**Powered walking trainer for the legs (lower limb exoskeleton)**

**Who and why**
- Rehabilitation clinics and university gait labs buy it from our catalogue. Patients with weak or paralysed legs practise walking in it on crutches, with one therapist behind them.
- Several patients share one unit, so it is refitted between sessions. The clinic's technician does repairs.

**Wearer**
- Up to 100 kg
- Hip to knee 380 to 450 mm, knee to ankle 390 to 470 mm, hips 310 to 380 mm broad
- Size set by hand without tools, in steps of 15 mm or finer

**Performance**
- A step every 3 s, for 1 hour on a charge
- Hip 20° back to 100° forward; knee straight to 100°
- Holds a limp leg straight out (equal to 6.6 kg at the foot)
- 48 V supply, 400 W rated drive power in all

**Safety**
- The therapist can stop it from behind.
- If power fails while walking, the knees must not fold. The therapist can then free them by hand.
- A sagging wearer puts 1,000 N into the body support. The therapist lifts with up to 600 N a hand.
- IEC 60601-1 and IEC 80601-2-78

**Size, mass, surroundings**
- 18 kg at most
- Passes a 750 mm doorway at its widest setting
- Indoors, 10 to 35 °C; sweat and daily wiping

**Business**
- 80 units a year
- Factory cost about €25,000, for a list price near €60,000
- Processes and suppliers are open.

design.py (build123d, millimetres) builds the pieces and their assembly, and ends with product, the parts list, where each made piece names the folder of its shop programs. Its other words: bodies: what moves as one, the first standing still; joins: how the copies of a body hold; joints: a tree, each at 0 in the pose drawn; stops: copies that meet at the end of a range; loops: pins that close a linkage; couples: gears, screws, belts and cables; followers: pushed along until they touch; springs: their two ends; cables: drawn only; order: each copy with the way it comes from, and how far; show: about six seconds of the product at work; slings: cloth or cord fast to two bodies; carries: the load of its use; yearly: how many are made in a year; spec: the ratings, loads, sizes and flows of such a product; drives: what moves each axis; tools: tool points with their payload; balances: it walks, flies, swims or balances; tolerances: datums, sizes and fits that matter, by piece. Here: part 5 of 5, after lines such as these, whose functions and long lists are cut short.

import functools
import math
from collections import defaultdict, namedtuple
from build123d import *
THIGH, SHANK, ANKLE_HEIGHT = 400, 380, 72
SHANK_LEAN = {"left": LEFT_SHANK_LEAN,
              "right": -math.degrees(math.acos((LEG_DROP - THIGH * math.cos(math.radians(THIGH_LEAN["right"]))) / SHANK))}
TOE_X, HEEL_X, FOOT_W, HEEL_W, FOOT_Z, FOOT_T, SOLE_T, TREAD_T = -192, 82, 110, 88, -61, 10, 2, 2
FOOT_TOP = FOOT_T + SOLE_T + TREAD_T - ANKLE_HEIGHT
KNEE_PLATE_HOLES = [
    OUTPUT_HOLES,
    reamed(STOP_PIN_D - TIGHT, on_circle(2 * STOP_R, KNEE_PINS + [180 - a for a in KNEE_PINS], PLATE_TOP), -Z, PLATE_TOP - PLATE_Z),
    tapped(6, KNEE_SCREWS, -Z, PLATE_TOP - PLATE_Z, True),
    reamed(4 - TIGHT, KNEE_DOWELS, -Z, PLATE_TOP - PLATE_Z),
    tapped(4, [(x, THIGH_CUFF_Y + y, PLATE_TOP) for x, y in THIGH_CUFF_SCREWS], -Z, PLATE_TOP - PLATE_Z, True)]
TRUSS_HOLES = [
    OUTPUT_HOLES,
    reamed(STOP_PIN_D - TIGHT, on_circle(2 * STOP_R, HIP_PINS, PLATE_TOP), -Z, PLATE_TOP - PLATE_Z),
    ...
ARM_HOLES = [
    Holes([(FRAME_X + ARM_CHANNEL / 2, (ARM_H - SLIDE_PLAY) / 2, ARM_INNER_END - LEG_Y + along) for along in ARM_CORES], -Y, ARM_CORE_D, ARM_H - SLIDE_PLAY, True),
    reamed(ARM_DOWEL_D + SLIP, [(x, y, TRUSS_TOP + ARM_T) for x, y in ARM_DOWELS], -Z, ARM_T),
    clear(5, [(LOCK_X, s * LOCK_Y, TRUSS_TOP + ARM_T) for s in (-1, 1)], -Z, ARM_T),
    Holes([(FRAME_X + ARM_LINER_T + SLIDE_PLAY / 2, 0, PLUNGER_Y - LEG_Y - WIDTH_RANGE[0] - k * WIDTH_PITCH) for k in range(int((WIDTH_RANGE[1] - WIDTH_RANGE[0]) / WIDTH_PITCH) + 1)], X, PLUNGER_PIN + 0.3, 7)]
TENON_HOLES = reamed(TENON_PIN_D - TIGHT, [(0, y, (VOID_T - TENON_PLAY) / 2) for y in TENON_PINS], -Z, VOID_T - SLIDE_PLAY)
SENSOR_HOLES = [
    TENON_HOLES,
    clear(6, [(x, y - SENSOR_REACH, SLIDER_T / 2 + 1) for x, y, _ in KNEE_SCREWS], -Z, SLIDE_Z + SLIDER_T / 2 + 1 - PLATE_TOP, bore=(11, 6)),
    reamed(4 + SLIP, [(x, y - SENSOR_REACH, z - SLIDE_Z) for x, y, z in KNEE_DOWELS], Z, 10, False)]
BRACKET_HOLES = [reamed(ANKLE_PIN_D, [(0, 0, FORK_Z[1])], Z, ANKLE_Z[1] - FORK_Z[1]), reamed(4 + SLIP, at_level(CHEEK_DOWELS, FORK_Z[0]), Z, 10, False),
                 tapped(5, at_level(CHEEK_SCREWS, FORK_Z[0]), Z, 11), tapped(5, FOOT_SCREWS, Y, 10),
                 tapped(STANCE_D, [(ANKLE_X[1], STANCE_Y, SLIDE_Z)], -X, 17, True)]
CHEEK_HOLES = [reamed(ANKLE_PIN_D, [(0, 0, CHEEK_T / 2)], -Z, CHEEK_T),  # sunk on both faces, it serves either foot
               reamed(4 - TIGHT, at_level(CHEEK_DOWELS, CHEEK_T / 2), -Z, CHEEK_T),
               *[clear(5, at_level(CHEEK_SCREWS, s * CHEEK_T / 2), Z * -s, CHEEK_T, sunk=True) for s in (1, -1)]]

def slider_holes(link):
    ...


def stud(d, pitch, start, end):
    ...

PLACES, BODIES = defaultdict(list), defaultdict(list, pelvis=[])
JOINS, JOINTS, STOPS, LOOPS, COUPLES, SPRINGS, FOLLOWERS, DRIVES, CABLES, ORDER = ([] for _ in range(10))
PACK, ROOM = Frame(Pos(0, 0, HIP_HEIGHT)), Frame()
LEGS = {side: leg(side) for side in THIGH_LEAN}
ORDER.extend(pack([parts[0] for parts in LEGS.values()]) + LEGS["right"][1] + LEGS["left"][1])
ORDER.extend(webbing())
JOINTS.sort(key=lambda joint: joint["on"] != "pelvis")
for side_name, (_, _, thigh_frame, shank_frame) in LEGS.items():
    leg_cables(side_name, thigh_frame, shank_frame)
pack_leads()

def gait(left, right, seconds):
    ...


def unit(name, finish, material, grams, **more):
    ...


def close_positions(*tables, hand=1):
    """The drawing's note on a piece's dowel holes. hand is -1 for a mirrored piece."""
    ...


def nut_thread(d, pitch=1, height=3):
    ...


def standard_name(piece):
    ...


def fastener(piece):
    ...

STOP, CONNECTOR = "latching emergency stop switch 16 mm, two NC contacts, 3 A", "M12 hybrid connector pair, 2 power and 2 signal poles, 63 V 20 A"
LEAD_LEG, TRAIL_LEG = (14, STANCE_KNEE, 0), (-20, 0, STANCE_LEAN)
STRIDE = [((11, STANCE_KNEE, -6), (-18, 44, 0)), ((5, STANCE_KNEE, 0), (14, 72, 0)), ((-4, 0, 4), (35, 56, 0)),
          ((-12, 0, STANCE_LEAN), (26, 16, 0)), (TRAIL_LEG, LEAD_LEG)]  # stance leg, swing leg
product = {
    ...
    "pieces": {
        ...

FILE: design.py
        "Power button": unit("latching push switch 12 mm, 60 V 1 A", "stainless steel", "stainless steel", 8, threads=stud(12, 1, 0, -20)),
        "Charge socket": unit("charge socket 5.5 mm, 60 V 3 A", "black plastic", "plastic", 3, threads=stud(8, 1, 0, -13)),
        "Leg socket": unit(CONNECTOR, "blackened steel", "brass", 14, threads=stud(12, 1, 0, -16)),
        "Leg plug": unit(CONNECTOR, "black plastic", "plastic", 18),
        "Panel nut M8": unit("panel nut M8x1", "zinc steel", "brass", 1, threads=nut_thread(8)),
        "Panel nut M12": unit("panel nut M12x1", "zinc steel", "brass", 2, threads=nut_thread(12)),
        "Panel nut M16": unit("panel nut M16x1", "zinc steel", "brass", 3, threads=nut_thread(16)),
        **{piece: fastener(piece) for piece in PLACES if standard_name(piece)},
    },
    "bodies": BODIES, "joins": JOINS, "joints": JOINTS, "stops": STOPS, "loops": LOOPS, "couples": COUPLES,
    "springs": SPRINGS, "followers": FOLLOWERS, "drives": DRIVES, "order": ORDER,
    "slings": [[copy, "left hip arm", "right hip arm"] for copy in ("Seat band-1", "Waist belt-1")],
    "tolerances": {"Knee plate": close_positions(KNEE_PLATE_HOLES[3]), "Thigh sensor": close_positions(TENON_HOLES, SENSOR_HOLES[2]),
                   "Shank strut": close_positions(TENON_HOLES), "Thigh slider": close_positions(slider_holes(THIGH)[1]),
                   "Shank slider": close_positions(slider_holes(SHANK)[1]), "Hip arm": close_positions(ARM_HOLES[1]),
                   "Left hip truss": close_positions(TRUSS_HOLES[4]), "Right hip truss": close_positions(TRUSS_HOLES[4], hand=-1),
                   "Left ankle bracket": close_positions(*BRACKET_HOLES[:2]), "Right ankle bracket": close_positions(*BRACKET_HOLES[:2], hand=-1),
                   "Ankle cheek": close_positions(*CHEEK_HOLES[:2])},
    "cables": CABLES,
    "show": [gait(LEAD_LEG, TRAIL_LEG, 1.2), *[gait(stance, swing, 0.5) for stance, swing in STRIDE], *[gait(swing, stance, 0.5) for stance, swing in STRIDE]],
    "balances": True,  # it walks, and the wearer keeps the balance on crutches
    # the limp leg of a 100 kg wearer, as the mass at the footplate that asks the same of the hip with the knee straight, its worst case
    "tools": [{"on": f"{side.title()} footplate-1", "at": parts[3].moved(0, -SHANK, turn=SHANK_LEAN[side]).point(0, FOOT_TOP, FOOT_Z), "payload_kg": 6.6}
              for side, parts in LEGS.items()],
    "carries": [{"on": ["Left footplate-1", "Right footplate-1"], "newtons": 1000}],
    "spec": {"grams": 18000, "volts": 48, "watts": 400, "run_hours": 1,  # 400 W is the four motors' rated output; the hour is for walking at about 250 W
             "loads": [*[{"joint": drive["joint"], "newton_metres": drive["peak"]} for drive in DRIVES],
                       # a sagging wearer hangs in the seat band, and the peak torque reaches a leg through its cuff
                       *[{"on": f"{side.title()} hip truss-1", "newtons": 500, "way": [0, 0, -1]} for side in LEGS],
                       *[{"on": f"{link} cuff shell-{k}", "newtons": 350, "way": [1, 0, 0]} for link in ("Thigh", "Shank") for k in (1, 2)],
                       # the belt takes the hips' peak torque, and a helper holds up wearer and robot by the handles
                       *[{"on": f"Waist anchor-{k}", "newtons": 790, "way": [-1, 0, 0]} for k in (1, 2)],
                       *[{"on": f"Handle-{k}", "newtons": 600, "way": [0, 0, 1]} for k in (1, 2)]]},
}
